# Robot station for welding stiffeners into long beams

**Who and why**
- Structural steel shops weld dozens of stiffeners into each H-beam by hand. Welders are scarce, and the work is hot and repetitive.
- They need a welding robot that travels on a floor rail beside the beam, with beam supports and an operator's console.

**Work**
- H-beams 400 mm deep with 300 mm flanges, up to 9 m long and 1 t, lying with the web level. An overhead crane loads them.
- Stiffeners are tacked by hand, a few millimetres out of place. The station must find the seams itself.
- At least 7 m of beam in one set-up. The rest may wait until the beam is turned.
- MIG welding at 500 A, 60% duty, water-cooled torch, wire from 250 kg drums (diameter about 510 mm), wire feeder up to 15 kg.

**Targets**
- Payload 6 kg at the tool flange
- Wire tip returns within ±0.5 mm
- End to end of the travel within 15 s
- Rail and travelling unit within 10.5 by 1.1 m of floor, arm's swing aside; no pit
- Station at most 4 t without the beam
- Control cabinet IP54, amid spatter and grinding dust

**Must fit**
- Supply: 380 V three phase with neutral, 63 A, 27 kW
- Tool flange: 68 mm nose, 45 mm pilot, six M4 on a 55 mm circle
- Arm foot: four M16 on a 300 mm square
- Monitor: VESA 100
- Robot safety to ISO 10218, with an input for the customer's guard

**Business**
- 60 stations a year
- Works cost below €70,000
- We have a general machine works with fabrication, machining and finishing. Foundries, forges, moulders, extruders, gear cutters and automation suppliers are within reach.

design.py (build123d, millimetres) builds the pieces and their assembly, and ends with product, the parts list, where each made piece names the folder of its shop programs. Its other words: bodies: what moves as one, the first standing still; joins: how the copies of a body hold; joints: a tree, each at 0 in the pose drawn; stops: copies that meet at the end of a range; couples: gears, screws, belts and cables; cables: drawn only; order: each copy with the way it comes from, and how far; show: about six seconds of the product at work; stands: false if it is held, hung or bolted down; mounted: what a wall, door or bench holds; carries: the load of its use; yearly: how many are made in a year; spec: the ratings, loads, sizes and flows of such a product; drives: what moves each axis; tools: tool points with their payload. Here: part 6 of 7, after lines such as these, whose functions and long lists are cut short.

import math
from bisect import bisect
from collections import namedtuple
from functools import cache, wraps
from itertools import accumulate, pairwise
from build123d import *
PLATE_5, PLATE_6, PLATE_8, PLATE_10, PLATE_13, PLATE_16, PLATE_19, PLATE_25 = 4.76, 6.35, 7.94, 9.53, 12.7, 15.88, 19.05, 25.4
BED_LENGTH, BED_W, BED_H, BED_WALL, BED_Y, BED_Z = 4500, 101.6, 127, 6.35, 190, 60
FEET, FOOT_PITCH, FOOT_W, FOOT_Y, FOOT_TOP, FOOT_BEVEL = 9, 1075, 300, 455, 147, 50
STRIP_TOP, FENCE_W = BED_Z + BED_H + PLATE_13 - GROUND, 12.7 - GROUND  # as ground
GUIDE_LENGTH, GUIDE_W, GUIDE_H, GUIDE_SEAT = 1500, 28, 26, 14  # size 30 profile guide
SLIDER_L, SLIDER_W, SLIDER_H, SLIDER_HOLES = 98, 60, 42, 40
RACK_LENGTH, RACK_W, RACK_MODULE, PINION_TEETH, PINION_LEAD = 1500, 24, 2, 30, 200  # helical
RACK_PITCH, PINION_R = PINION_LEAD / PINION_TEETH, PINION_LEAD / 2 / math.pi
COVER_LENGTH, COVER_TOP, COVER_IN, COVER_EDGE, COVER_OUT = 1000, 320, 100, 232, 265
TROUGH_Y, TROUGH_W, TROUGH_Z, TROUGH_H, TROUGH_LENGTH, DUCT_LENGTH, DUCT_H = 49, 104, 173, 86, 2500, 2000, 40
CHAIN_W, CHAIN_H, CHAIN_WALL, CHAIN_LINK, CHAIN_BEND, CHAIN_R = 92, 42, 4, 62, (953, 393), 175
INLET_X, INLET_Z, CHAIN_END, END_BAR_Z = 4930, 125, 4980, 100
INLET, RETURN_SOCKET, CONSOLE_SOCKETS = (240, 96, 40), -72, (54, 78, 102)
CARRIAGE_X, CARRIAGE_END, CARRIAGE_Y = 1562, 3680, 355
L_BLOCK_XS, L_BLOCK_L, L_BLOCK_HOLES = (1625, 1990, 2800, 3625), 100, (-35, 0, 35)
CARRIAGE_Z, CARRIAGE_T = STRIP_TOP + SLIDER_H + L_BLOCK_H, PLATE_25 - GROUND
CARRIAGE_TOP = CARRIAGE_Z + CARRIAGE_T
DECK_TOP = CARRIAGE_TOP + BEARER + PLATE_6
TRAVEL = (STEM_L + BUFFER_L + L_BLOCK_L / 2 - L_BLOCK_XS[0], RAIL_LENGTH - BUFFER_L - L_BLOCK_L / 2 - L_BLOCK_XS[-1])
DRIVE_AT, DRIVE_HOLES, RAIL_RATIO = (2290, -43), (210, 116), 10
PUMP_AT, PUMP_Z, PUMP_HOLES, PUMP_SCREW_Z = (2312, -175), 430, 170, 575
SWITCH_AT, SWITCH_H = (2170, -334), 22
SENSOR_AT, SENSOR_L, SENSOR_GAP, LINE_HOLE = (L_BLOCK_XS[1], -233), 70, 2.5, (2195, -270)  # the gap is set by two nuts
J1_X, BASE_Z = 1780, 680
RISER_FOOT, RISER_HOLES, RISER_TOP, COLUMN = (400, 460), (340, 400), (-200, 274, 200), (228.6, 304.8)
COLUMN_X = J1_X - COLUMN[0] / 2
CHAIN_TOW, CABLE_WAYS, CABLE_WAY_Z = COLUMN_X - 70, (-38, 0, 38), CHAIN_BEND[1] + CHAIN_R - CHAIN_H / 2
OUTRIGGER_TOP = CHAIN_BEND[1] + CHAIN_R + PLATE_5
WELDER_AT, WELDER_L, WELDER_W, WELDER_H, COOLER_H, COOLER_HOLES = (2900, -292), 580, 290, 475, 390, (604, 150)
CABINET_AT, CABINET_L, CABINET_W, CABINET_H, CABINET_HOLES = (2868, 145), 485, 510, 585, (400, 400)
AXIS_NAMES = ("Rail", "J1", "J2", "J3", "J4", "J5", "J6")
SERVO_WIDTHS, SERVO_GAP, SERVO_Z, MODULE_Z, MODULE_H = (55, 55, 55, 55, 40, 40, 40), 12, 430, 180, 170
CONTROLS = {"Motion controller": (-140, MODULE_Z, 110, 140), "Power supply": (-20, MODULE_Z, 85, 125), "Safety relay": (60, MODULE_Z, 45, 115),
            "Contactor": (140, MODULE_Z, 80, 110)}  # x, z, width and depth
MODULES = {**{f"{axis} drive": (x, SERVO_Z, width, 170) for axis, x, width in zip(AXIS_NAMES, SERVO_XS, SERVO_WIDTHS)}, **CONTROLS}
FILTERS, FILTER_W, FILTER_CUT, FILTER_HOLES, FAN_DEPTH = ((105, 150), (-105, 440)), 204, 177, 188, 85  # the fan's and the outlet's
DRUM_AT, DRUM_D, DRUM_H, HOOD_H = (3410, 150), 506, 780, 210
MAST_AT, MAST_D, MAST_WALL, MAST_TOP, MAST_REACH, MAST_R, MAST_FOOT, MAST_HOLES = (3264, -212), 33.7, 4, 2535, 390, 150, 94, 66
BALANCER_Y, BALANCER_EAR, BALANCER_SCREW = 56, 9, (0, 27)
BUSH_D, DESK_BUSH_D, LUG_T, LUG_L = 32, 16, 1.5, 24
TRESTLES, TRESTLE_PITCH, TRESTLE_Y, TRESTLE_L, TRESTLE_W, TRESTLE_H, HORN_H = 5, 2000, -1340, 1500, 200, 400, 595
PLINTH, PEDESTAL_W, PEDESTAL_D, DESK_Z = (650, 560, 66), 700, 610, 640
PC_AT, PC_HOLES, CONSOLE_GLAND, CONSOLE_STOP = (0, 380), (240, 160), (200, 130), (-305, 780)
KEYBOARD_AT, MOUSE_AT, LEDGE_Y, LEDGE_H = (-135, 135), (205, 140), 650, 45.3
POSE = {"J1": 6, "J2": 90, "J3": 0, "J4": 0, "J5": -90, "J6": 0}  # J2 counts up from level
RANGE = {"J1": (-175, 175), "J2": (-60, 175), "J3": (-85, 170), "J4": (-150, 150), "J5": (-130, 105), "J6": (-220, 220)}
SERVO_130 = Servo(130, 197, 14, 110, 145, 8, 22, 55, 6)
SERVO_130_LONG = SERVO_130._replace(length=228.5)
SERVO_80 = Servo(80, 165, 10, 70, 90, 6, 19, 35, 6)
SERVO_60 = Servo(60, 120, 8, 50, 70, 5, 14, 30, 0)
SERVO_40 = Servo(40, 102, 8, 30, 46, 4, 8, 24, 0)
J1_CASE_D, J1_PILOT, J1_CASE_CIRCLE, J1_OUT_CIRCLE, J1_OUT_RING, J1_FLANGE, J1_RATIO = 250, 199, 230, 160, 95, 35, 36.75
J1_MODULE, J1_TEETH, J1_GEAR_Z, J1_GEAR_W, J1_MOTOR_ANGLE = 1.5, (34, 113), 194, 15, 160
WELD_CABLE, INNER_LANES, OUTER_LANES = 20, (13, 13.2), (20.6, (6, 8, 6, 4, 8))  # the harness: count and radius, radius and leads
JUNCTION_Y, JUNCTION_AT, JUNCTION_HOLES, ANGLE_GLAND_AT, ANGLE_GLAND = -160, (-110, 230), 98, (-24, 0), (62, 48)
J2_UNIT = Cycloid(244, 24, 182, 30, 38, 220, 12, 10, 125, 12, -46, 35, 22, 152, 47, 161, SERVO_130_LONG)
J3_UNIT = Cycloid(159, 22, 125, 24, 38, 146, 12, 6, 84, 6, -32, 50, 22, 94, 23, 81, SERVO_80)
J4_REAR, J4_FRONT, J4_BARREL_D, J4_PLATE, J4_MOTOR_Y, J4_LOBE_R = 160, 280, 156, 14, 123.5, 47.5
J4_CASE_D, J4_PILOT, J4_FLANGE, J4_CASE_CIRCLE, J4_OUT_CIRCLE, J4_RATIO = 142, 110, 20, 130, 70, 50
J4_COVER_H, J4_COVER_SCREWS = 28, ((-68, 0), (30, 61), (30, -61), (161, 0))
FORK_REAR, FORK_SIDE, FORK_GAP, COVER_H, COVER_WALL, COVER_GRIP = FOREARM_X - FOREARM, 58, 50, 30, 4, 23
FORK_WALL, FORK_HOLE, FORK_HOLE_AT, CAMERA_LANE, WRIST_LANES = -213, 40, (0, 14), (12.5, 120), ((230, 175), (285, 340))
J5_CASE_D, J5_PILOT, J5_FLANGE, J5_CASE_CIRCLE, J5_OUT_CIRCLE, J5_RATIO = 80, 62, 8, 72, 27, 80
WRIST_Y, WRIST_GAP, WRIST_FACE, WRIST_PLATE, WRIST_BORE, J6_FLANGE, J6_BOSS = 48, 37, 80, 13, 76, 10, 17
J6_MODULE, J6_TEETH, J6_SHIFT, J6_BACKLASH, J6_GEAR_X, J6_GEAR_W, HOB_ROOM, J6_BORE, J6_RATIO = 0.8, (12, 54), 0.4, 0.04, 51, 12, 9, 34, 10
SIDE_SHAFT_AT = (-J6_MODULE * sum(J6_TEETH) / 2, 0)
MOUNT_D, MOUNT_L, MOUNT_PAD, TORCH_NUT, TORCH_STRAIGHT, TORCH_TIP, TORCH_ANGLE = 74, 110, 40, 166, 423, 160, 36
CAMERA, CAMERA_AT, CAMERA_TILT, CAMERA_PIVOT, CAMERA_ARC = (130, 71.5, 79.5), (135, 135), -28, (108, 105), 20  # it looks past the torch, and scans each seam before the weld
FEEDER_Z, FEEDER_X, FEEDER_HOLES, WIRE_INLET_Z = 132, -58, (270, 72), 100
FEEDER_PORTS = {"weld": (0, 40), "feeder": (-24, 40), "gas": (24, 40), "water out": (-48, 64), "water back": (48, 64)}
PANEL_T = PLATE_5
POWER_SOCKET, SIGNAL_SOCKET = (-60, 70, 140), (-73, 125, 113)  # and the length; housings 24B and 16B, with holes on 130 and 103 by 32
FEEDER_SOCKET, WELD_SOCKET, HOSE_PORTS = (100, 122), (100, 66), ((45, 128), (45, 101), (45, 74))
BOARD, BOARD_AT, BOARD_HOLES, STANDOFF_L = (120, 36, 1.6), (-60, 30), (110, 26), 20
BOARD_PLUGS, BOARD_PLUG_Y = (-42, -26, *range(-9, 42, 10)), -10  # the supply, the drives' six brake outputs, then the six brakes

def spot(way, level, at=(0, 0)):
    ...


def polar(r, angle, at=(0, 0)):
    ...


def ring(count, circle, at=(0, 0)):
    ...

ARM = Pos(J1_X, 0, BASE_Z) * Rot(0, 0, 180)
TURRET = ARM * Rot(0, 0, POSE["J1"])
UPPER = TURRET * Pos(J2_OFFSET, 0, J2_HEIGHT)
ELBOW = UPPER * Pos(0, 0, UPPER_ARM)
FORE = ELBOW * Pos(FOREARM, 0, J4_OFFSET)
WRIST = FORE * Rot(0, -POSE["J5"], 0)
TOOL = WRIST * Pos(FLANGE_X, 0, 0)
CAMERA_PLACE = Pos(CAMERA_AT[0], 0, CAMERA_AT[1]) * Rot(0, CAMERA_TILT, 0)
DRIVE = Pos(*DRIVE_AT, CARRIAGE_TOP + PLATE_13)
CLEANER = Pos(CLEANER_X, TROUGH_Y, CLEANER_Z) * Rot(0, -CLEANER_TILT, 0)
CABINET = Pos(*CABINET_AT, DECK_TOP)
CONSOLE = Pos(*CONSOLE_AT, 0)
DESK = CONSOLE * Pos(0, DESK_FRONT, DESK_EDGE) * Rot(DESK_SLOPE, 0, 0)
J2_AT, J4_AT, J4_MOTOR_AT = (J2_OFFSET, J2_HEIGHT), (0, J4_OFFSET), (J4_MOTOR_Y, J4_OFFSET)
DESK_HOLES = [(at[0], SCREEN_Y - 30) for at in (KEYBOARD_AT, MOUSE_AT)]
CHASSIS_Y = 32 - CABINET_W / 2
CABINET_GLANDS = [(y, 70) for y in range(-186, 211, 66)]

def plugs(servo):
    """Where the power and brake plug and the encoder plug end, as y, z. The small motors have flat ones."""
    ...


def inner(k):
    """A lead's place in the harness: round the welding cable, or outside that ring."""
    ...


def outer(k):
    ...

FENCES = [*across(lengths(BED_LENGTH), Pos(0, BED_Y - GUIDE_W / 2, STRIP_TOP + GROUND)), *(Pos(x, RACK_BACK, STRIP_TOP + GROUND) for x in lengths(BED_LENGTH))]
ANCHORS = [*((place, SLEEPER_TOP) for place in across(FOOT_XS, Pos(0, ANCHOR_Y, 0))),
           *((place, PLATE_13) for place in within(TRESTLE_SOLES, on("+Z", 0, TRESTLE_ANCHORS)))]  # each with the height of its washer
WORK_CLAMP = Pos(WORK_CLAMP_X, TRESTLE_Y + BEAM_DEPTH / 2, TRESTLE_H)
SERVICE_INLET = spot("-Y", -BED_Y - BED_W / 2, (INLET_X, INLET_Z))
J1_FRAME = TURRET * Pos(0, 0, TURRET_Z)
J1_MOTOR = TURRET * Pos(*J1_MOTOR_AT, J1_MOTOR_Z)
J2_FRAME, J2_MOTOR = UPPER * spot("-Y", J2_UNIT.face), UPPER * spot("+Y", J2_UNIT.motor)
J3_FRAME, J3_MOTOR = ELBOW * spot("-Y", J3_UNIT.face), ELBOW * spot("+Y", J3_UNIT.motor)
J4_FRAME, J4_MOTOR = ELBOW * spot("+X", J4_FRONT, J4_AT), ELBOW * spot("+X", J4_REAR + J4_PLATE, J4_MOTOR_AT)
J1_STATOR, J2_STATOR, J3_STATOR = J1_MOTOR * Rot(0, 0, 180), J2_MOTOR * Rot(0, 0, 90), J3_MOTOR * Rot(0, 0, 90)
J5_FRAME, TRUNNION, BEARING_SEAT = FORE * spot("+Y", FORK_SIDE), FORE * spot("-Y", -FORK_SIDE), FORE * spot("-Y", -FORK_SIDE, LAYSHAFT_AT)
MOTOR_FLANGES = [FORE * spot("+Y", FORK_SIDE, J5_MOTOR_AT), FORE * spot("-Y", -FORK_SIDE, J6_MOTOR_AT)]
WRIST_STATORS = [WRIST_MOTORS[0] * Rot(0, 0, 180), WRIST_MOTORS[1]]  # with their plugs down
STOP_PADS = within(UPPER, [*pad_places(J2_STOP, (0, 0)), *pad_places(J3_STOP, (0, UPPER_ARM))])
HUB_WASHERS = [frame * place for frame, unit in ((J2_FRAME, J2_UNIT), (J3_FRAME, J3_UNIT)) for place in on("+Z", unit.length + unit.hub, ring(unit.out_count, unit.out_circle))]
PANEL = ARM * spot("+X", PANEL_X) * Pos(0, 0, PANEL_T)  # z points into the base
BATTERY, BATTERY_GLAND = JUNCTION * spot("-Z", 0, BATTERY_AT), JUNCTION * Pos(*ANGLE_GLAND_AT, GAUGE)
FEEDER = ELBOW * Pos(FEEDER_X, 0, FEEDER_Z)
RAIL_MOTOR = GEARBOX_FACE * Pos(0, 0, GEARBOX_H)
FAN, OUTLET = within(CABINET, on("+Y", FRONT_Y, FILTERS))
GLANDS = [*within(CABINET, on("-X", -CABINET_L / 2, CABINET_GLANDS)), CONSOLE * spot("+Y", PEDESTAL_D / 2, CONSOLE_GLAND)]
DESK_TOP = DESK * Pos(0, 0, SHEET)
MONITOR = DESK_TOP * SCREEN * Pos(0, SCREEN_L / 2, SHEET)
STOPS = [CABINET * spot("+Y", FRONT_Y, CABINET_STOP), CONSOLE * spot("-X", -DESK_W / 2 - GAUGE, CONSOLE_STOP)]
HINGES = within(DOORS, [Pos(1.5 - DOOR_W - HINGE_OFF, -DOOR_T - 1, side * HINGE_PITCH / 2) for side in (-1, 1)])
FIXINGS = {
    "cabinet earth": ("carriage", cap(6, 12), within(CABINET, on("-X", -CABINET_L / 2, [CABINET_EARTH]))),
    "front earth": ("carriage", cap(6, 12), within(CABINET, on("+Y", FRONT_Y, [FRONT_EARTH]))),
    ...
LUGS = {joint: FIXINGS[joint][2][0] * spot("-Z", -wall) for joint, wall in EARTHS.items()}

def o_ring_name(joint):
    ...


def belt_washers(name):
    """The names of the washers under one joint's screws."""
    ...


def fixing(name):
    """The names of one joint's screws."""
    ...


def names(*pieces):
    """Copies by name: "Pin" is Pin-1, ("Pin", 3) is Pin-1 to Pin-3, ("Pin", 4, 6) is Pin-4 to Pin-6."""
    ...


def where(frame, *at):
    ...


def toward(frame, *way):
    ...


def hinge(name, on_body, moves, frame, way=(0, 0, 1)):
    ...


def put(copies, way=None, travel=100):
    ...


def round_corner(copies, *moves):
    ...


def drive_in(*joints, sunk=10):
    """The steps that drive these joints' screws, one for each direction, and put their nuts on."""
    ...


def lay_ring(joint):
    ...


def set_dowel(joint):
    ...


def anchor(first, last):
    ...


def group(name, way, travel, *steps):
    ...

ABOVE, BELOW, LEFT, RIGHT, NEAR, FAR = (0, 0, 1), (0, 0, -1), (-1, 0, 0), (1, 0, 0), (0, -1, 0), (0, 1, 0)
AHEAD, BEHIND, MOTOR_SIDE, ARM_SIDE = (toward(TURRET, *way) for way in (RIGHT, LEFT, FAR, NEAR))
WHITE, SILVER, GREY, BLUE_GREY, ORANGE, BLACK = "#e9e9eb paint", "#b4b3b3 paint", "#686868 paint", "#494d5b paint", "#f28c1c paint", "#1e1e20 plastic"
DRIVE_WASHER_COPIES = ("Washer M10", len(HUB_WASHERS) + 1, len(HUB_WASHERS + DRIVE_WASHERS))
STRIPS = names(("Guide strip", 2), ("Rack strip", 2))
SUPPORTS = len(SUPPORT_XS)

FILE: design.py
# The arm's ranges are the controller's; J1 to J3 have hard stops just beyond them.
JOINTS = [
    {"name": "rail", "type": "slide", "on": "ground", "moves": "carriage", "at": [J1_X, BED_Y, STRIP_TOP + GUIDE_H / 2], "axis": list(RIGHT), "range": list(TRAVEL)},
    hinge("J1", "carriage", "turret", J1_FRAME),
    # The upper arm goes right down only across the rail; along it the controller must stop it 30 below level, above the drag chain.
    # In every direction the controller must keep forearm and torch off rail and floor.
    {**hinge("J2", "turret", "upper arm", J2_FRAME), "after": {"J1": -90 - POSE["J1"], "J3": 90}},
    hinge("J3", "upper arm", "elbow", J3_FRAME),
    hinge("J4", "elbow", "forearm", J4_FRAME),
    hinge("J5", "forearm", "wrist", FORE, NEAR),
    hinge("J6", "wrist", "flange", WRIST * Pos(WRIST_FACE, 0, 0), RIGHT),
    *(hinge(name, on_body, name, frame) for name, on_body, frame in (
        ("rail pinion", "carriage", DRIVE), ("rail rotor", "carriage", RAIL_MOTOR), ("J1 gear", "turret", J1_FRAME), ("J1 rotor", "turret", J1_MOTOR),
        ("J2 rotor", "turret", J2_MOTOR), ("J3 rotor", "elbow", J3_MOTOR), ("J4 input", "elbow", J4_FRAME), ("J4 rotor", "elbow", J4_MOTOR),
        ("J5 input", "forearm", J5_FRAME), ("J5 rotor", "forearm", MOTOR_FLANGES[0]), ("J6 input", "forearm", TRUNNION), ("J6 layshaft", "forearm", BEARING_SEAT),
        ("J6 rotor", "forearm", MOTOR_FLANGES[1]), ("J6 side shaft", "wrist", WRIST * spot("+X", WRIST_FACE / 2, SIDE_SHAFT_AT)))),
    *({**hinge(door, "ground", door, HINGES[k - 1], BELOW), "range": [0, 180], "holds_by": [f"Hinge pin-{k}", f"Hinge barrel-{k}"]} for door, k in (("left door", 1), ("right door", 3))),
]

COUPLES = [
    {"follows": "rail pinion", "drive": "rail", "ratio": -360 / PINION_LEAD, "between": ["Rail pinion-1", "Rack-2"], "unit": True},
    {"follows": "rail rotor", "drive": "rail pinion", "ratio": RAIL_RATIO, "between": names("Rail gearbox input", "Rail gearbox output"), "unit": True},
    {"follows": "J1 gear", "drive": "J1", "ratio": J1_RATIO, "between": names("J1 centre gear", "J1 reducer output"), "unit": True},
    {"follows": "J1 rotor", "drive": "J1 gear", "ratio": -J1_TEETH[1] / J1_TEETH[0], "between": names("J1 pinion", "J1 centre gear")},
    {"follows": "J2 rotor", "drive": "J2", "ratio": -J2_UNIT.ratio, "between": names("J2 reducer input", "J2 reducer output"), "unit": True},
    {"follows": "J3 rotor", "drive": "J3", "ratio": J3_UNIT.ratio, "between": names("J3 reducer input", "J3 reducer output"), "unit": True},
    {"follows": "J4 input", "drive": "J4", "ratio": -J4_RATIO, "between": names("J4 reducer input", "J4 reducer output"), "unit": True},
    {"follows": "J4 rotor", "drive": "J4 input", "between": names("Pulley 24T", "Pulley 48T"), "belt": "J4 belt-1"},
    {"follows": "J5 input", "drive": "J5", "ratio": J5_RATIO, "between": names("J5 reducer input", "J5 reducer output"), "unit": True},
    {"follows": "J5 rotor", "drive": "J5 input", "between": ["Pulley 16T-1", "Pulley 20T-1"], "belt": "J5 belt-1"},
    {"follows": "J6 side shaft", "drive": "J6", "ratio": -J6_TEETH[1] / J6_TEETH[0], "between": names("J6 side shaft", "J6 gear")},
    # J5 turns this bevel pair too, and the controller takes that off
    {"follows": "J6 input", "drive": "J6 side shaft", "ratio": -J6_RATIO, "between": names("J6 reducer input", "J6 side shaft"), "unit": True},
    {"follows": "J6 layshaft", "drive": "J6 input", "between": ["Pulley 16T-3", "Pulley 20T-3"], "belt": "J6 wrist belt-1"},
    {"follows": "J6 rotor", "drive": "J6 layshaft", "between": ["Pulley 16T-2", "Pulley 20T-2"], "belt": "J6 motor belt-1"},
]

DRIVES = [
    {"joint": "rail", "by": names("Rail stator", "Rail rotor"), "rated": 3000, "peak": 8700, "speed": 550, "brake": True},
    {"joint": "J1", "by": names("J1 stator", "J1 rotor"), "rated": 600, "peak": 1800, "speed": 172.1, "brake": True},
    {"joint": "J2", "by": names("J2 stator", "J2 rotor"), "rated": 1000, "peak": 2690, "speed": 135.1, "brake": True},
    {"joint": "J3", "by": names("J3 stator", "J3 rotor"), "rated": 275, "peak": 820, "speed": 259.3, "brake": True},
    {"joint": "J4", "by": names("J4 stator", "J4 rotor"), "rated": 45, "peak": 130, "speed": 294.1, "brake": True},
    {"joint": "J5", "by": ["Wrist stator-1", "Wrist rotor-1"], "rated": 22, "peak": 43, "speed": 294.1, "brake": True},
    {"joint": "J6", "by": ["Wrist stator-2", "Wrist rotor-2"], "rated": 11, "peak": 30, "speed": 426.7, "brake": True, "with": "J5"},
]


def belt_shaft(shaft, k):
    """The shaft goes in with its inner bearing and the sleeve; the outer bearing is pressed on by its inner ring, and slides into the housing."""
    first, second = ([f"Shaft bearing {race}-{n}" for race in ("inner", "outer")] for n in (2 * k - 1, 2 * k))
    return [*group(shaft.lower(), MOTOR_SIDE, 60, put(names(shaft)), put(first, ARM_SIDE, 50), put([f"Bearing sleeve-{k}"], ARM_SIDE, 50)), put(second, ARM_SIDE, 30)]


def wrist_motor(k, axis, way, band):
    return [*group(f"{axis} motor", way, 130, put([f"Wrist stator-{k}", f"Wrist rotor-{k}"]), put([f"Motor flange-{k}"], way, 40), *drive_in(f"{axis} motor")),
            put([band], way, 30), put([f"Pulley 16T-{k}"], way, 20), *drive_in(f"pulley 16-{k}"),
            put(belt_washers(f"{axis} motor flange"), way, 20), *drive_in(f"{axis} motor flange")]


def reducer(axis):
    return [f"{axis} reducer {part}-1" for part in ("case", "output", "input")]


def pinned_reducer(axis, way, travel):
    """The pin is set in the output on the bench, before the reducer goes in."""
    return group(f"{axis} reducer", way, travel, put(reducer(axis)), set_dowel(axis))


def cycloid_drive(axis):
    return [lay_ring(f"{axis} case"), *pinned_reducer(axis, ARM_SIDE, 100), *drive_in(f"{axis} case", f"{axis} plugs"),
            lay_ring(f"{axis} motor"), put(names(f"{axis} stator", f"{axis} rotor"), MOTOR_SIDE), *drive_in(f"{axis} motor", f"{axis} input")]


# Weldments are painted before anything is fitted to them, and the harness is drawn in before panel, feeder and torch go on; neither is a step
RAIL_ORDER = [
    put(names(("Levelling foot", 2 * FEET))), put(names(("Sleeper", FEET)), ABOVE), put(names(("Foot nut", 2 * FEET)), ABOVE), put(names(("Foot web", 2 * FEET)), ABOVE),
    *(put(copies[k::2], ABOVE, 200) for copies in (names(("Bed tube", 4)), STRIPS, names(("Fence", len(FENCES)))) for k in (0, 1)), put(["End bar-1"], LEFT), put(["End bar-2"], RIGHT),
    put(["Service inlet-1"], NEAR), put(names(("Chain trough", 2), ("Duct cover", 2)), ABOVE), put(names(("Cover support", 2 * SUPPORTS)), ABOVE),
    *anchor(1, 2 * FEET), put(names(("Foot hood", FEET)), FAR, 250), put(names(("Foot hood", FEET + 1, 2 * FEET)), NEAR, 250), *drive_in("foot hoods"),
    *(put([f"Guide-{k}"], FAR if k < 7 else NEAR) for k in range(1, 13)), *drive_in("guides"),
    *(round_corner([f"Rack-{k}"], (FAR, 30), (ABOVE, 150)) for k in range(1, 7)), *drive_in("racks"),
    *group("sliders", LEFT, 3800, put(names(("Slider", 8))), put(names(("L-block", 8)), ABOVE), put(names(("Striker", 4)), ABOVE), *drive_in("sliders", "strikers")),
    put(names(("Travel flag", 2)), ABOVE), put(["Sensor nut-1"], NEAR), put(["Travel sensor-1"], ABOVE), put(["Sensor nut-2"], ABOVE),
    put(names("Drag chain run", "Drag chain bend"), ABOVE, 200), *drive_in("chain anchor"),
    put(names(("Rail cover", 18)), ABOVE), put(names(("Cover clamp", 2 * SUPPORTS)), ABOVE), *drive_in("rail covers"),
    *group("left end", LEFT, 100, put(["Left end plate-1"]), put(names(("Buffer stem", 2)), RIGHT, 30), put(names(("Buffer", 2)), RIGHT, 30)),
    *group("right end", RIGHT, 100, put(["Right end plate-1"]), put(names(("Buffer", 3, 4)), LEFT, 30)), *drive_in("end plates"),
]
CARRIAGE_ORDER = [
    put(["Carriage plate-1"], ABOVE), *drive_in("carriage plate"), set_dowel("riser 1"), set_dowel("riser 2"),
    # The drive is lowered beside the rack, and slid into mesh
    {"group": "rail drive", "steps": [
        put(["Gearbox seat-1"]), put(names(("Drive cheek", 2)), ABOVE), put(["Drive plate-1"], ABOVE),
        put(names("Rail gearbox case", "Rail gearbox output", "Rail gearbox input"), ABOVE, 200), *drive_in("gearbox"), put(["Rail pinion-1"], BELOW), *drive_in("rail pinion")]},
    round_corner(["@rail drive"], (FAR, 5), (ABOVE, 250)), put(names(DRIVE_WASHER_COPIES), ABOVE, 30), *drive_in("drive plate"),
    put(names("Rail stator", "Rail rotor"), ABOVE), *drive_in("rail motor"),
    put(names(("Duct spacer", 4)), ABOVE), put(names("Pump stand", ("Cross duct", 2), "Sensor box", ("Cable bush", 7, 7)), ABOVE), *drive_in("pump stand", "ducts", "switch", "carriage earth"),
    put(["Oil pump-1"], NEAR), *drive_in("pump"),
    put(["Skirt-1"], FAR), put(["Skirt-2"], NEAR), *drive_in("skirts"),
    {"group": "riser", "steps": [
        put(["Riser foot-1"]), put(["Riser column-1"], ABOVE), put(["Outrigger-1"], LEFT), put(["Chain shelf-1"], LEFT, 600), put(names(("Riser gusset", 4)), ABOVE, 300),
        put(["Riser top-1"], ABOVE), put(["Riser panel-1"], RIGHT), put(["Cleaner post-1"], ABOVE), put(["Cleaner plate-1"], ABOVE),
        put(names(("Cable bush", 3)), LEFT, 30), put(names(("Cable bush", 4, 6)), FAR, 30)]},
    round_corner(["@riser"], (ABOVE, 14), (RIGHT, 90), (ABOVE, 400)), *drive_in("riser", "chain end"),
    put(["Torch cleaner-1"], toward(CLEANER)), *drive_in("cleaner"),
    *group("deck", ABOVE, 300, put(["Deck-1"]), put(names(("Deck bearer", 3)), BELOW, 200), put(names(("Deck apron", 2)), BELOW, 200), put(["Drum ring-1"], ABOVE),
           put(names(("Ring post", 4)), ABOVE), put(["Drum ring-2"], ABOVE), put(["Deck kerb-1"], NEAR)), *drive_in("deck"),
]
FOREARM_ORDER = [
    put(["Forearm-1"]), set_dowel("forearm"), put(["Fork bush-1"], AHEAD, 280),
    *group("wrist", BELOW, 100, put(["Wrist-1"]), put(names("Wrist bearing inner", "Wrist bearing outer"), ARM_SIDE, 40)),
    *pinned_reducer("J5", MOTOR_SIDE, 40), *drive_in("J5 case", "J5 output"),
    *group("J6 head", BELOW, 120,
           put(["J6 cap-1"]), put(["J6 seal-1"], BELOW, 20), put(["J6 gear-1"], BELOW, 60), put(names("J6 bearing inner", "J6 bearing outer"), ABOVE, 40), put(["J6 collar-1"], ABOVE, 40),
           put(["J6 gear case-1"], ABOVE, 40), *drive_in("J6 gear case"), put(["Wrist bush-1"], ABOVE, 20),
           put(names("J6 reducer case", "J6 reducer input", "J6 side shaft"), ABOVE, 40), *drive_in("J6 gearbox"),
           put(["Tool flange-1"], BELOW, 20), *drive_in("tool flange")), *drive_in("J6 cap"),
    *group("trunnion", ARM_SIDE, 60, put(["Trunnion-1"]), *belt_shaft("Cross shaft", 1), put(["Pulley 20T-3"], ARM_SIDE, 20), *drive_in("pulley 20-3")), *drive_in("trunnion"),
    *group("bearing seat", ARM_SIDE, 50, put(["Bearing seat-1"]), *belt_shaft("Layshaft", 2), put(["Pulley 16T-3"], ARM_SIDE, 30), *drive_in("pulley 16-3")),
    put(["J6 wrist belt-1"], ARM_SIDE, 40), put(belt_washers("bearing seat"), ARM_SIDE, 20), *drive_in("bearing seat"),
    put(["Pulley 20T-2"], ARM_SIDE, 20), *drive_in("pulley 20-2"),
    *wrist_motor(2, "J6", ARM_SIDE, "J6 motor belt-1"),
    put(["Pulley 20T-1"], MOTOR_SIDE, 20), *drive_in("pulley 20-1"),
    *wrist_motor(1, "J5", MOTOR_SIDE, "J5 belt-1"),
    put(["Cover gasket-1"], MOTOR_SIDE, 50), put(["Cover gasket-2"], ARM_SIDE, 50),
    put(["J5 cover-1"], MOTOR_SIDE, 50), put(["J6 cover-1"], ARM_SIDE, 50), *drive_in("J5 cover", "J6 cover"),
]
ARM_ORDER = [
    *group("base", ABOVE, 200,
           put(["Turret-1"]), put(["J1 seal-1"], BELOW), lay_ring("J1 case"),
           put(names("J1 reducer case", "J1 reducer output", "J1 centre gear"), BELOW), *drive_in("J1 case", "grease plugs"),
           put([o_ring_name("J1 output")], BELOW, 20), set_dowel("J1"), put(["Base-1"], BELOW), *drive_in("J1 output"),
           round_corner(["Stop dog-1"], (ABOVE, 4), (RIGHT, 120)), *drive_in("stop dog", sunk=20), put(["Harness boot-1"], ABOVE, 60),
           lay_ring("cable tube"), put(["Cable tube-1"], BELOW, 260), *drive_in("cable tube")),
    *(round_corner(copies[k:k + 2], (ABOVE, 60), (way, 200)) for copies in (names(("Washer M16", 4)), fixing("base")) for k, way in ((0, NEAR), (2, FAR))),
    *group("panel", RIGHT, 80,
           put(["Connector panel-1"]), put(names("Power connector", "Encoder connector", "Feeder connector", "Weld connector", ("Hose coupling", 3)), RIGHT, 40),
           put(names(("Coupling nut", 3), ("Standoff", 4)), LEFT, 30), *drive_in("sockets", "arm earth"), put(["Brake board-1"], LEFT, 30), *drive_in("board")), *drive_in("panel"),
    lay_ring("J1 motor"), *group("J1 motor", ABOVE, 120, put(names("J1 stator", "J1 rotor")), put(["J1 pinion-1"], BELOW), *drive_in("J1 pinion")), *drive_in("J1 motor"),
    *group("junction", ARM_SIDE, 60, put(["Junction lid-1"]), put(["Encoder battery-1"], MOTOR_SIDE, 20), *drive_in("battery"),
           put(["Angle gland-1"], ARM_SIDE, 20), put(["Coupling nut-4"], MOTOR_SIDE, 70)), *drive_in("junction"),
    *cycloid_drive("J2"),
    *group("upper arm", ARM_SIDE, 100, put(["Upper arm-1"]), *drive_in("arm plugs"), lay_ring("J2 hub"), lay_ring("J3 hub"), put(names(("Window guard", 2)), MOTOR_SIDE, 40),
           *(put([f"Stop pad-{k + 1}"], toward(place), 15) for k, place in enumerate(STOP_PADS))),
    put(names(("Washer M10", J2_UNIT.out_count)), ARM_SIDE), *drive_in("J2 hub"),
    *group("elbow", MOTOR_SIDE, 100,
           put(["Elbow-1"]), put(names("J4 bearing inner", "J4 bearing outer"), BEHIND, 50), *cycloid_drive("J3"),
           put(reducer("J4"), AHEAD, 170), *drive_in("J4 case"),
           put(names("J4 stator", "J4 rotor"), AHEAD, 160), put(belt_washers("J4 motor"), AHEAD, 30), *drive_in("J4 motor"),
           put(["Pulley 48T-1"], BEHIND, 50), *drive_in("J4 pulley"),
           put(["J4 belt-1"], BEHIND, 50), put(["Pulley 24T-1"], BEHIND, 50), *drive_in("J4 motor pulley"), put(["J4 cover-1"], BEHIND, 50), *drive_in("J4 cover")),
    put(names(("Washer M10", J2_UNIT.out_count + 1, len(HUB_WASHERS))), ARM_SIDE), *drive_in("J3 hub"), put(names(("Hub cap", 2)), ARM_SIDE),
    *group("extension", AHEAD, 100, put(["Extension-1"]), set_dowel("J4")), *drive_in("extension"), *group("forearm", AHEAD, 100, *FOREARM_ORDER),
    *(round_corner(fixing("forearm")[2 * k:2 * k + 2], (BEHIND, 25), (way, 150)) for k, way in enumerate((MOTOR_SIDE, ABOVE, ARM_SIDE, BELOW))),
    put(["Feeder bracket-1"], ABOVE), *drive_in("feeder bracket"), put(["Wire feeder-1"], ABOVE), *drive_in("feeder"),
    put(["Collision mount-1"], BELOW), *drive_in("torch mount", sunk=MOUNT_L), put(names("Torch", "Torch nut"), BELOW), put(["Camera arm-1"], AHEAD), *drive_in("camera arm"),
    *group("camera", BELOW, 100, put(["Camera-1"]), put(["Camera insulator-1"], ARM_SIDE), put(["Camera plate-1"], ARM_SIDE), *drive_in("camera"),
           put(["Camera slide-1"], ARM_SIDE), *drive_in("camera plate")), *drive_in("camera slide"),
]
EQUIPMENT_ORDER = [
    *group("cabinet", ABOVE, 300,
           put(["Cabinet shell-1"]), put(["Cabinet side-1"], RIGHT), put(["Cabinet chassis-1"], FAR, 520), put(["Cabinet floor-1"], BELOW), put(["Cabinet frame-1"], FAR),
           put(["Cabinet roof-1"], ABOVE), round_corner(["Floor cap-1"], (ABOVE, 40), (FAR, 600)), *drive_in("cabinet earth"),
           put(names(("Cable gland", 7)), LEFT, 30), round_corner(names(("Gland nut", 7)), (RIGHT, 60), (FAR, 600)),
           put(names(("Servo drive", 4), ("Wrist servo drive", 3), *CONTROLS), FAR, 520), *drive_in("modules")), *drive_in("cabinet"),
    put(["Front gasket-1"], FAR),
    *group("cabinet front", FAR, 120, put(["Cabinet front-1"]), put(["Stop button-1"], FAR, 60), put(["Stop button nut-1"], NEAR, 60),
           put(names("Filter fan", "Outlet filter"), FAR), *drive_in("filters", "front earth")), *drive_in("cabinet front"),
    *group("welding set", ABOVE, 700, put(names("Cooler case", "Cooler frame")), put(names("Welder case", "Welder frame"), ABOVE), *drive_in("welder")), *drive_in("cooler", sunk=80),
    put(["Wire drum-1"], ABOVE, 300), put(["Drum hood-1"], ABOVE),
    *group("mast", ABOVE, 100, put(["Mast foot-1"]), put(["Mast-1"], ABOVE), put(["Conduit balancer-1"], FAR, 200), *drive_in("balancer"),
           put(["Mast plug-1"], FAR, 30)), *drive_in("mast"),
]

STATION_ORDER = [
    *(put(names((name, TRESTLES)), ABOVE) for name in ("Trestle sole", "Trestle web")), *anchor(2 * FEET + 1, len(ANCHORS)), put(names(("Trestle flange", TRESTLES)), ABOVE),
    put(names(("Trestle horn", 2 * TRESTLES)), ABOVE, 450), put(["Workpiece-1"], ABOVE, 300), put(["Work clamp-1"], BELOW, 60),
    *(put([name], ABOVE, 700) for name in names("Console plinth", "Pedestal floor", "Pedestal shell", "Pedestal front")),
    put(names(("Hinge pin", 4), ("Hinge barrel", 4)), NEAR), put(["Left door-1"], NEAR),
    *group("right door", NEAR, 100, put(["Right door-1"]), put(["Door knob-1"], NEAR), *drive_in("knob")),
    *drive_in("console earth"), put(["Computer-1"], ABOVE, 450), *drive_in("computer"),
    put(["Cable gland-8"], FAR, 30), round_corner(["Gland nut-8"], (NEAR, 30), (ABOVE, 600)),
    *group("desk", ABOVE, 100,
           put(["Desk top-1"]), put(names(("Screen cheek", 2), "Ledge trim"), toward(DESK)), put(["Screen hood-1"], toward(DESK), 200),
           put(["Left desk side-1"], LEFT), put(["Right desk side-1"], RIGHT), put(["Desk panel-1"], LEFT), put(["Desk panel-2"], RIGHT),
           put(names(("Desk trim", 2)), ABOVE), put(["Desk tray-1"], BELOW, 350),
           put(["Stop button-2"], LEFT, 60), round_corner(["Stop button nut-2"], (RIGHT, 350), (FAR, 150), (BELOW, 400)), put(names(("Desk bush", 2)), toward(DESK), 30),
           put(names("Monitor", "Monitor glass"), toward(MONITOR)), round_corner(fixing("monitor"), (toward(MONITOR), -18), (BELOW, 500))),
    put(names("Keyboard", "Mouse"), ABOVE),
]

# ======== Cables and hoses
# 380 V 3~ N PE, 63 A in 5 x 16 mm2, behind the site's isolator and fuses: service inlet, drag chain, mains unit; its 40 A breaker feeds the welder, and that the cooler.
# Earth: from the mains unit to a stud each on cabinet, cabinet front and carriage, and in their leads to arm and console; the rail has it at the inlet.
# 220 V, 20 A a phase, through both contactors, with a lead to each drive: L1 rail, J5 and J6 (2.4 kW); L2 J2 and J4 (2.2 kW); L3 J1 and J3 (2.5 kW).
# 220 V on a 6 A breaker each: the power supply (L1, 1.3 A) and the console (L2, 2 A). No phase draws more than 58 A.
# 24 V 10 A: power supply to the fan, the controller and the safety relay; the controller feeds and reads the oil pump, cleaner and camera.
# 3.6 V: the battery on the turret to the encoder connector, and from there in all six encoder leads; the rail's drive has its own.
# Welding, 39 V 500 A at 60% duty in 120 mm2: welder, base socket, feeder (the two water hoses lie against this lead), torch cable, torch;
# back from the work clamp on the beam through the inlet's insulated socket and the drag chain.
# Each motor has a power lead with its brake pair (rail 29 A peak, J1 20 A, J2 26 A, J3 14 A, J4 to J6 5 A) and an encoder lead to its own drive.
# Brakes, 3 A in all: their 24 V come through both contacts of the safety relay. On the brake board each has a switch of its own, which only its
# drive's brake output closes, so it lifts only while that motor holds torque. The rail's drive switches its brake itself.
# The feeder motor and the collision sensor hang on the welder's control lead. Both stop buttons, the site's guard and the travel sensor have two channels
# straight to the safety relay, which opens the contactors, takes the drives' torque off, lets the brakes fall in and stops the arc.
# It starts again only at the reset button outside the guard's gate, which has a pair of its own in the guard's lead.
# Gas runs through the feeder's solenoid valve, water back through the cooler's flow switch, and oil from the pump to each slider and to the pinion.

WORLD = Location()
EARTH, OIL = "#9ab82a plastic", "#c9a65a plastic"
LEAD, SIGNAL, WATER_OUT, WATER_BACK, GAS = "black rubber", "#3c3c40 plastic", "#27407a plastic", "#7a2420 plastic", "#2c2e2e plastic"


def via(body, frame, *stops):
    """Points of a route on one body, each with its heading."""
    return [[body, where(frame, *at), toward(frame, *way)] for at, way in stops]


def backward(route):
    return [[body, at, [-v for v in way]] for body, at, way in reversed(route)]


def lane(route, offset, side):
    """One cable's place in a bundle that follows the route without twisting."""
    points, side, heading = [], Vector(*side), Vector(*route[0][2])
    side = (side - heading * side.dot(heading)).normalized()
    for body, at, way in route:
        before, heading = heading, Vector(*way)
        side -= (before + heading) * (side.dot(heading) / (1 + before.dot(heading)))
        points.append([body, where(Pos(side * offset[0] + heading.cross(side) * offset[1]), *at), way])
    return points


def cable(d, finish, *routes):
    return {"d": d, "finish": finish, "through": [stop for route in routes for stop in route]}


def plug(body, frame, servo, encoder=False):
    return via(body, frame, ((0, *plugs(servo)[encoder]), NEAR))


def terminal(unit, up):
    """Where a lead enters a unit in the cabinet."""
    x, z, _, depth = MODULES[unit]
    return via("carriage", CABINET, ((x, CHASSIS_Y + depth + 12, z + up), NEAR))


def jumper(d, first, second, up):
    (x0, z0, *_), (x1, z1, *_) = MODULES[first], MODULES[second]
    crown = (((x0 + x1) / 2, 0, (z0 + z1) / 2 + up), (x1 - x0, 0, z1 - z0))
    return cable(d, SIGNAL, backward(terminal(first, up)), via("carriage", CABINET, crown), terminal(second, up))


def from_cabinet(unit, up, gland, offset=(0, 0)):
    """From a unit down to the cabinet's floor and out through a gland."""
    (y, z), (x, high, *_) = CABINET_GLANDS[gland], MODULES[unit]
    drop = via("carriage", CABINET, ((max(x, -70), min(max(y, 40), 130), (high + up + z) / 2), BELOW), *([((-130, y + 60, z), (-1, -1.5, 0))] if y < -60 else []))
    out = via("carriage", CABINET, ((40 - CABINET_L / 2, y, z), LEFT), ((-40 - CABINET_L / 2, y, z), LEFT))
    return backward(terminal(unit, up)) + drop + lane(out, offset, FAR)


def on_carriage(*stops):
    return via("carriage", WORLD, *stops)


def at_panel(socket, depth):
    return via("carriage", PANEL, ((*socket[:2], depth - PANEL_T), ABOVE))


def through_chain(way, u=0, v=0):
    """From the inlet under the bed, along the drag chain and through one pair of the riser's bushes."""
    x, z = CHAIN_BEND
    r, bush_y, y = CHAIN_R - CHAIN_H / 2 - v, CABLE_WAYS[way] + u, (-26, 0, 26)[way] + u
    fixed = via("ground", Pos(INLET_X, 0, 0), ((INLET[0] / 2, -262 + v, INLET_Z - y), (1, -0.4, 0)), ((350 - y, -170, 26 + v), FAR), ((350 - y, -60 + y, 28 + v), FAR),
                ((335 - y, TROUGH_Y + y, 112), ABOVE), *(((run, TROUGH_Y + y, TROUGH_Z + 25 + v), LEFT) for run in (200, CARRIAGE_X + 560 - INLET_X)))
    moving = via("carriage", Pos(0, TROUGH_Y + y, z), ((CARRIAGE_X + 120, 0, -r), LEFT), ((x, 0, -r), LEFT), ((x - r, 0, 0), ABOVE), ((x, 0, r), RIGHT),
                 *(((CHAIN_TOW - back, 0, r - 3), RIGHT) for back in (80, 10)))
    return fixed + moving + on_carriage(((COLUMN_X + 5, TROUGH_Y + bush_y, z + r), RIGHT), *(((J1_X - bush_y, COLUMN[1] / 2 + out, z + r), FAR) for out in (-10, 12)))


def to_console(k):
    """From one of the inlet's sockets along the floor under the bed, and in through the console's gland."""
    floor = via("ground", WORLD, ((4790, -300, 6), (-0.3, 1, 0)), ((4660, -120, 6), LEFT), ((480, -120, 6), LEFT), ((320, -270, 6), NEAR), ((320, -2400, 6), NEAR))
    gland = via("ground", GLANDS[-1], *(((*polar(6, 120 * k), z), BELOW) for z in (60, -15)))
    return via("ground", SERVICE_INLET, ((CONSOLE_SOCKETS[k], 20, INLET[2] + 25), ABOVE), ((-30, -75, 170), (-1, -0.6, 0))) + lane(floor, (10 * (k - 1), 0), RIGHT) + gland


# The harness has two loops: one beside the J2 motor, which it lies over when the arm goes down, and one behind the elbow, which swings with the feeder
HARNESS = [
    *via("carriage", ARM, ((-62, 0, 32), RIGHT), ((0, 0, 90), ABOVE)),
    *via("turret", TURRET, ((0, 0, 245), ABOVE), ((0, 90, 365), (0, 1, 0.45)), ((15, 255, 520), (0.3, 0, 1))),
    *via("upper arm", UPPER, ((-85, 135, 195), (0.35, -1, 0.1)), ((-48, -35, 196), (0.1, -1, 0)), ((-45, -105, 215), (0, -1, 0.6)), ((-42, -158, 305), (0, -0.1, 1)),
         ((-42, -163, 410), ABOVE), ((-45, -125, 485), (-0.05, 1, 0.7)), ((-105, -35, 535), (-1, 0.7, 0.45))),
    *via("elbow", ELBOW, ((-350, 20, -145), (-0.5, 0, 1)), ((-350, 0, 110), (0.7, 0, 1)))]
FOREARM_WAY = [
    *via("elbow", ELBOW, ((J4_REAR - J4_COVER_H - 3, *J4_AT), RIGHT)),
    *via("forearm", FORE, ((FORK_REAR, 0, 0), RIGHT), ((-285, 0, 7), RIGHT), ((-230, *FORK_HOLE_AT), RIGHT), ((-170, *FORK_HOLE_AT), RIGHT))]


def in_harness(socket, offset, stops=len(HARNESS)):
    return at_panel(socket, 18 if socket not in HOSE_PORTS else PANEL_T + 7) + lane(HARNESS[:stops], offset, NEAR)


def to_feeder(port):
    return via("elbow", FEEDER, ((-128, *FEEDER_PORTS[port]), RIGHT))


def past_feeder(offset):
    """Forward from the harness's end, beside the feeder's bracket on the motor side."""
    return lane(via("elbow", ELBOW, ((-200, 72, 122), (1, 0, -0.3)), ((36, 72, 104), RIGHT)), offset, MOTOR_SIDE)


def to_forearm(angle, stops):
    shift = angle / 10 - 26
    rise = via("elbow", ELBOW, ((102, 2 * shift, 144), (0, -0.4, 1)))
    return past_feeder(polar(7, angle)) + rise + lane(FOREARM_WAY[:stops], polar(CAMERA_LANE[0], angle), MOTOR_SIDE)


def to_wrist_motor(k, encoder):
    """Beside the torch cable into the motor room, and up to a plug under the motor."""
    y, z = plugs(SERVO_40)[encoder]
    way = 1 if k else -1
    dip = via("forearm", WRIST_STATORS[k], ((-26 * way, y + 28, z), (way, 0, 0)))
    return to_forearm(WRIST_LANES[k][encoder], 2) + dip + plug("forearm", WRIST_STATORS[k], SERVO_40, encoder)


def to_cleaner(y):
    """Along the outrigger's back and up beside the post."""
    z = OUTRIGGER_TOP + 5
    return on_carriage(((1560, y, z), LEFT), ((1330, y, z), LEFT), ((1262, y + 45, 690), (-0.3, 0.2, 1))) + via("carriage", CLEANER, ((30, y + 20, PLATE_10 + 70), ABOVE))


def to_lug(joint):
    return via(FIXINGS[joint][0], LUGS[joint], ((LUG_L + 30, 0, 22), (-1, 0, -1)), ((LUG_L, 0, 4), LEFT))


def oil_line(k, *stops):
    x, y = polar(7, 40 * k, LINE_HOLE)
    return cable(4, OIL, on_carriage(((PUMP_AT[0] - 72, y, PUMP_Z + 143), LEFT), ((x, y, PUMP_Z + 90), BELOW), ((x, y, CARRIAGE_Z), BELOW), *stops))


def under_carriage(end):
    return [((LINE_HOLE[0], y, CARRIAGE_Z - drop), FAR) for y, drop in ((LINE_HOLE[1] + 30, 15), (LINE_HOLE[1] + 90, 8), (end, 8))]


def to_slider(x, side):
    """Behind the skirt, then in under the cover's lip to the slider's end."""
    way, y, z = 1 if x > LINE_HOLE[0] else -1, side * (COVER_OUT + 15), COVER_TOP - 8
    return [*(under_carriage(COVER_EDGE) if side > 0 else ()), ((LINE_HOLE[0] + 60 * way, y, z), (way, 0, 0)), ((x - 190 * way, y, z), (way, 0, 0)),
            ((x - 120 * way, y, STRIP_TOP + 45), (way, -0.6 * side, -0.5)), ((x - way * SLIDER_L / 2, side * BED_Y, STRIP_TOP + 34), (way, 0, 0))]


def to_computer(x):
    return via("ground", CONSOLE, ((x, 120, DESK_Z), (0, 0.5, -1)), ((x, 250, PC_AT[1] + 110), BELOW))


def desk_lead(at, length, x):
    hole = DESK_HOLES[0][1]
    return cable(3, LEAD, via("ground", DESK_TOP * Pos(at[0], 0, 0), ((0, at[1] + length / 2, 11), FAR), ((0, hole - 14, 13), FAR), ((0, hole, -2), BELOW)), to_computer(x))


WELDER_FRONT = Pos(WELDER_AT[0] - WELDER_L / 2, WELDER_AT[1], DECK_TOP + COOLER_H)
COOLER_FRONT = WELDER_FRONT * Pos(0, 0, -COOLER_H)
DUCT_Z, SHARED_WAY = CARRIAGE_TOP + 12, ring(5, 14)
CABLES = [
    # Through the drag chain: mains, work return, the console's supply, stop circuit and network, the guard's lead, shielding gas and air
    cable(24, LEAD, through_chain(0), on_carriage(((1990, 355, 520), RIGHT)), backward(from_cabinet("Contactor", 55, 6))),
    cable(WELD_CABLE, LEAD, through_chain(1), on_carriage(((2000, 420, 480), RIGHT), ((2390, 420, 400), RIGHT), ((2477, 315, DUCT_Z), NEAR), ((2477, -312, DUCT_Z), NEAR),
                                                          ((2477, -382, 450), ABOVE), ((2515, -352, 795), ABOVE)), via("carriage", WELDER_FRONT, ((-20, -60, 80), RIGHT))),
    *(cable(d, finish, through_chain(2, *SHARED_WAY[k]), on_carriage(((1900, 300 + 10 * k, 575), RIGHT)), backward(from_cabinet(unit, 65, 5, SHARED_WAY[k])))
      for k, (d, finish, unit) in enumerate(((8, LEAD, "Contactor"), (6, SIGNAL, "Safety relay"), (6, SIGNAL, "Motion controller")))),
    cable(5, SIGNAL, through_chain(2), on_carriage(((1900, 330, 575), RIGHT)), backward(from_cabinet("Safety relay", 55, 5))),  # in the middle of the shared way
    cable(6, GAS, through_chain(2, *SHARED_WAY[3]), on_carriage(((1900, 335, 590), RIGHT), ((2170, 120, 680), (0, -1, 0.3))), at_panel(HOSE_PORTS[2], -16)),
    cable(8, GAS, through_chain(2, *SHARED_WAY[4]), on_carriage(((1680, 215, 595), LEFT)), to_cleaner(90)),
    # From the inlet: the work return to the clamp, and the three leads of the console
    cable(WELD_CABLE, LEAD, via("ground", SERVICE_INLET, ((RETURN_SOCKET, 0, INLET[2] + 40), ABOVE)), via("ground", WORLD, ((4820, -680, 12), (-0.2, -1, 0)), ((4770, -930, 200), ABOVE)),
          via("ground", WORK_CLAMP, ((0, 60, -6), NEAR))),
    cable(8, LEAD, to_console(0), via("ground", CONSOLE, ((120, 230, PC_AT[1] - 110), ABOVE))),
    cable(6, SIGNAL, to_console(1), via("ground", CONSOLE, ((100, 60, 400), ABOVE), ((-60, -60, 700), (-1, -0.7, 0.6))), via("ground", STOPS[1], ((0, 0, -40), ABOVE))),
    cable(6, SIGNAL, to_console(2), via("ground", CONSOLE, ((90, 215, PC_AT[1] - 110), ABOVE))),
    # In the console
    cable(4, EARTH, via("ground", CONSOLE, ((120, 238, PC_AT[1] - 110), BELOW)), to_lug("console earth")),
    cable(8, LEAD, via("ground", MONITOR, ((0, 0, 0), BELOW), ((0, 0, -110), BELOW)), to_computer(-60)),
    desk_lead(KEYBOARD_AT, 165, -120), desk_lead(MOUSE_AT, 102, 60),
    # In the cabinet
    *(jumper(8, "Contactor", f"{axis} drive", -68 + 2 * k) for k, axis in enumerate(AXIS_NAMES)), jumper(6, "Contactor", "Power supply", -25), jumper(5, "Contactor", "Safety relay", 0),
    jumper(5, "Power supply", "Motion controller", -55), jumper(5, "Power supply", "Safety relay", -40), jumper(5, "Safety relay", "Motion controller", -10),
    jumper(5, "Motion controller", "Rail drive", -35), jumper(5, "Safety relay", "J6 drive", -20),
    *(jumper(5, f"{first} drive", f"{second} drive", up) for first, second in pairwise(AXIS_NAMES) for up in (-35, -20)),  # network, and safe torque off
    cable(5, SIGNAL, via("carriage", STOPS[0], ((0, 0, -40), BELOW)), terminal("Safety relay", 30)),
    *(cable(2, finish, via("carriage", FAN, ((0, v, -FAN_DEPTH), BELOW)), terminal("Power supply", 40 - v)) for finish, v in (("red plastic", -4), (BLACK, 4))),
    *(cable(6, EARTH, backward(terminal("Contactor", up)), via("carriage", CABINET, ((0, 120, MODULE_Z + 90), LEFT)), to_lug(joint))
      for joint, up in (("cabinet earth", 10), ("front earth", 18))),
    # From the cabinet over the carriage
    cable(6, EARTH, from_cabinet("Contactor", 42, 5, SHARED_WAY[3]), on_carriage(((2500, 200, 450), NEAR), ((2480, -90, 440), (-0.5, -1, -0.1))), to_lug("carriage earth")),
    *(oil_line(k, *to_slider(x, side)) for k, (x, side) in enumerate((x, side) for x in L_BLOCK_XS for side in (-1, 1))),
    oil_line(8, *under_carriage(DRIVE_AT[1] - 40), ((LINE_HOLE[0] - 2, DRIVE_AT[1], 280), BELOW), ((DRIVE_AT[0] - PINION_R - 4, DRIVE_AT[1], STRIP_TOP + RACK_W), RIGHT)),
    cable(4, SIGNAL, via("carriage", Pos(*SENSOR_AT, STRIP_TOP + SENSOR_GAP + SENSOR_L), ((0, 0, 0), ABOVE), ((22, 0, 20), RIGHT), ((80, -28, -20), (1, -0.8, 0)),
                         ((150, -48, 25), (1, 0, 0.5))),
          on_carriage(((*LINE_HOLE, CARRIAGE_Z), ABOVE), ((*LINE_HOLE, CARRIAGE_TOP + 4), ABOVE), ((LINE_HOLE[0], LINE_HOLE[1] - 16, CARRIAGE_TOP + 19), NEAR),
                      ((LINE_HOLE[0], SWITCH_AT[1] + 18, DUCT_Z), NEAR))),
    *(cable(d, finish, from_cabinet("Rail drive", up, 0, (u, 0)), on_carriage(((2400, 120, 560), (-1, 0, 0.4))), plug("carriage", RAIL_MOTOR, SERVO_130, encoder))
      for d, finish, up, u, encoder in ((10, LEAD, 10, -3.5, False), (6, SIGNAL, 50, 5, True))),
    cable(5, SIGNAL, from_cabinet("Motion controller", 0, 1, (-5, 0)), on_carriage(((2450, -90, 600), (-0.5, -0.6, 0.6)), ((PUMP_AT[0] - 20, PUMP_AT[1] - 20, PUMP_Z + 230), NEAR))),
    cable(5, SIGNAL, from_cabinet("Safety relay", 45, 1, (2, -4)),
          on_carriage(((2200, 365, 400), LEFT), ((2142, 315, DUCT_Z), NEAR), ((2142, SWITCH_AT[1] + 18, DUCT_Z), NEAR))),
    cable(5, SIGNAL, from_cabinet("Motion controller", 30, 1, (2, 4)), on_carriage(((2100, 250, 440), LEFT), ((1690, 240, 570), (-1, 0, 0.6))), to_cleaner(99)),
    *(cable(d, finish, from_cabinet(f"{axis} drive", up, gland, offset), lane(at_panel(socket, -78), offset, FAR))  # motor, brake output and encoder
      for k, (axis, motor) in enumerate(zip(AXIS_NAMES[1:], (10, 10, 8, 6, 6, 6))) for d, finish, up, gland, socket, offset in (
          (motor, LEAD, 10, 2, POWER_SOCKET, polar(10, 60 * k)), (3, SIGNAL, 30, 2, POWER_SOCKET, polar(4.2, 60 * k + 30)), (5, SIGNAL, 50, 3, SIGNAL_SOCKET, polar(6, 60 * k)))),
    cable(5, SIGNAL, from_cabinet("Safety relay", 15, 2), at_panel(POWER_SOCKET, -78)),
    cable(5, SIGNAL, from_cabinet("Motion controller", 45, 3), at_panel(SIGNAL_SOCKET, -78)),
    cable(18, LEAD, from_cabinet("Contactor", 30, 4), on_carriage(((2510, 150, 620), (0, -0.6, 1)), ((2520, -110, 820), NEAR)), via("carriage", WELDER_FRONT, ((8, 100, 46), RIGHT))),
    cable(6, SIGNAL, from_cabinet("Motion controller", 55, 5, SHARED_WAY[4]), on_carriage(((2530, 190, 650), (0, -0.6, 1)), ((2540, -120, 910), NEAR)),
          via("carriage", WELDER_FRONT, ((8, 95, 130), RIGHT))),
    # From the welding set to the arm's base, and the wire conduit, which hangs in a bight for the arm's reach
    cable(WELD_CABLE, LEAD, via("carriage", WELDER_FRONT, ((-20, 60, 80), LEFT)), at_panel(WELD_SOCKET, -62)),
    cable(8, SIGNAL, via("carriage", WELDER_FRONT, ((-20, 0, 160), LEFT)), at_panel(FEEDER_SOCKET, -62)),
    cable(8, LEAD, via("carriage", WELDER_FRONT, ((8, -100, 46), LEFT), ((-50, -100, -20), BELOW), ((8, -100, -86), RIGHT))),
    *(cable(6, finish, via("carriage", COOLER_FRONT, ((-14, y, 120), LEFT)), on_carriage(((2470, -190 + y, 720), (-0.5, 0.6, 0.6)), ((2250, 5, z), LEFT)), at_panel(port, -16))
      for finish, y, z, port in ((WATER_OUT, -40, 810, HOSE_PORTS[0]), (WATER_BACK, 40, 780, HOSE_PORTS[1]))),
    cable(8, "#8a8a8a plastic", on_carriage(((*DRUM_AT, DECK_TOP + DRUM_H + HOOD_H - 3), ABOVE), ((3420, 100, 2170), ABOVE), ((MAST_AT[0], BALANCER_Y, MAST_TOP - 177), LEFT),
                                            ((2980, 50, 1700), BELOW), ((2700, 40, 1370), LEFT), ((2420, 30, 1700), ABOVE)),
          via("elbow", FEEDER, ((-215, 0, WIRE_INLET_Z), RIGHT))),
    # In the arm: the brake board's supply, inputs and outputs, then the motors from J1 out
    cable(4, EARTH, at_panel(POWER_SOCKET, 18), via("carriage", PANEL, ((20, 50, 58), RIGHT), ((100, 40, 50), (0.5, -0.5, -1))), to_lug("arm earth")),
    *(cable(4, SIGNAL, via("carriage", PANEL * Pos(BOARD_AT[0] + u, 0, 0), ((0, POWER_SOCKET[1] - 6, 18 - PANEL_T), ABOVE), ((0, POWER_SOCKET[1] - 6, 32), ABOVE), ((0, 41, 51), NEAR),
                           *(((0, BOARD_AT[1] + BOARD_PLUG_Y, STANDOFF_L + z), BELOW) for z in (12, BOARD[2])))) for u in BOARD_PLUGS),
    *(cable(d, finish, in_harness(socket, outer(k), 3), via("turret", TURRET, ((-55, -92, z), (-1, -0.3, 0.5))), plug("turret", J1_STATOR, SERVO_130, encoder))
      for d, finish, socket, k, z, encoder in ((8, LEAD, POWER_SOCKET, 1, 358, False), (6, SIGNAL, SIGNAL_SOCKET, 2, 400, True))),
    *(cable(d, finish, in_harness(socket, outer(k), 4), plug("turret", J2_STATOR, SERVO_130_LONG, encoder))
      for d, finish, socket, k, encoder in ((8, LEAD, POWER_SOCKET, 4, False), (6, SIGNAL, SIGNAL_SOCKET, 0, True))),
    cable(4, SIGNAL, via("turret", BATTERY, ((0, 0, 56), ABOVE)),
          via("turret", BATTERY_GLAND, ((18, 0, -77), LEFT), ((0, 0, -59), ABOVE), ((0, 0, ANGLE_GLAND[0] - 16), ABOVE), ((0, 16, ANGLE_GLAND[0]), FAR), ((0, 52, ANGLE_GLAND[0]), FAR)),
          via("turret", TURRET, ((-70, -140, 345), (0.6, 1, 0))), backward(in_harness(SIGNAL_SOCKET, outer(3), 3))),
    *(cable(d, finish, in_harness(socket, inner(k)), via("elbow", ELBOW, ((x, 90, 120), (0.6, 1, -0.6))), plug("elbow", J3_STATOR, SERVO_80, encoder))
      for d, finish, socket, k, x, encoder in ((6, LEAD, POWER_SOCKET, 0, -225, False), (5, SIGNAL, SIGNAL_SOCKET, 1, -240, True))),
    *(cable(d, finish, in_harness(socket, inner(k)), past_feeder((14, -out)),
            via("elbow", ELBOW, ((215 + 5 * out, 170, 150), (0, 0.7, 1)), ((250 + 4 * out, 175, 275), (0.2, -1, 0.4))),
            plug("elbow", J4_MOTOR, SERVO_60, encoder)) for d, finish, socket, k, out, encoder in ((6, LEAD, POWER_SOCKET, 2, 0, False), (5, SIGNAL, SIGNAL_SOCKET, 4, 7, True))),
    *(cable(5, finish, in_harness(socket, inner(5 + 2 * k + encoder)), to_wrist_motor(k, encoder))
      for k in (0, 1) for finish, socket, encoder in ((LEAD, POWER_SOCKET, False), (SIGNAL, SIGNAL_SOCKET, True))),
    # The camera's lead makes one loose turn round the nose, which takes up J6's swing
    cable(5, SIGNAL, in_harness(SIGNAL_SOCKET, inner(9)), to_forearm(CAMERA_LANE[1], len(FOREARM_WAY)),
          via("wrist", WRIST, ((10, 0, 74), (0.8, 0, 0.6)), ((92, 30, 80), (0.5, 1, -0.3)), ((106, 72, 0), BELOW), ((112, 0, -72), NEAR)),
          via("flange", TOOL, ((-12, -72, 0), ABOVE), ((-2, -25, 68), (0.5, 1, 0.2))), via("flange", TOOL * CAMERA_PLACE, ((-CAMERA[0] / 2 - 18, 12, -20), RIGHT))),
    # Welding current, feeder control, gas and water to the feeder, and the torch cable that takes them on with the wire
    cable(WELD_CABLE, LEAD, in_harness(WELD_SOCKET, (0, 0)), to_feeder("weld")),
    *(cable(6, finish, in_harness(socket, inner(k)), to_feeder(port)) for finish, socket, k, port in (
        (SIGNAL, FEEDER_SOCKET, 11, "feeder"), (WATER_OUT, HOSE_PORTS[0], 3, "water out"), (WATER_BACK, HOSE_PORTS[1], 10, "water back"), (GAS, HOSE_PORTS[2], 12, "gas"))),
    cable(18, LEAD, via("elbow", ELBOW, ((FEEDER_X + 130, *J4_AT), RIGHT)), FOREARM_WAY, via("forearm", FORE, ((-85, 0, 40), RIGHT)),  # it bows out, so that the wrist can straighten
          via("wrist", WRIST, ((J6_GEAR_X, 0, 0), RIGHT)), via("flange", TOOL, ((MOUNT_L - 30, 0, 0), RIGHT))),
]


def move(seconds, *values, **words):
    return {"move": dict(zip(("rail", *RANGE), values)), "seconds": seconds, **words}


SHOW = [
    move(1.3, 500, 103.1, -29, -21.1, -71.5, 17, 112),
    move(0.6, 500, 93.8, -33.7, -32.3, -98.5, 40.4, 112),
    move(0.5, 500, 92, -26.1, -38, -89.7, 49, 92, steady=True),
    move(0.5, 500, 89.9, -20, -41.9, -75.5, 54.9, 70, steady=True),
    move(0.3, 500, 84.5, -22, -32.1, -37, 54, 30, steady=True),
    move(0.5, 700, 75.2, -23.9, -26.2, -5.2, 51.8, 0, steady=True),
    move(0.5, 900, 64.8, -25.1, -26.1, 25, 48.6, -30, steady=True),
    move(0.3, 900, 56.5, -26.3, -32, 57.4, 44.5, -70, steady=True),
    move(0.5, 900, 54.6, -34.3, -25.5, 68.6, 36.2, -92, steady=True),
    move(0.5, 900, 54, -43.9, -16, 74.4, 25.6, -112, steady=True),
    move(0.7, 900, 48.9, -41.3, 0.4, 58.4, 0.6, -112),
]
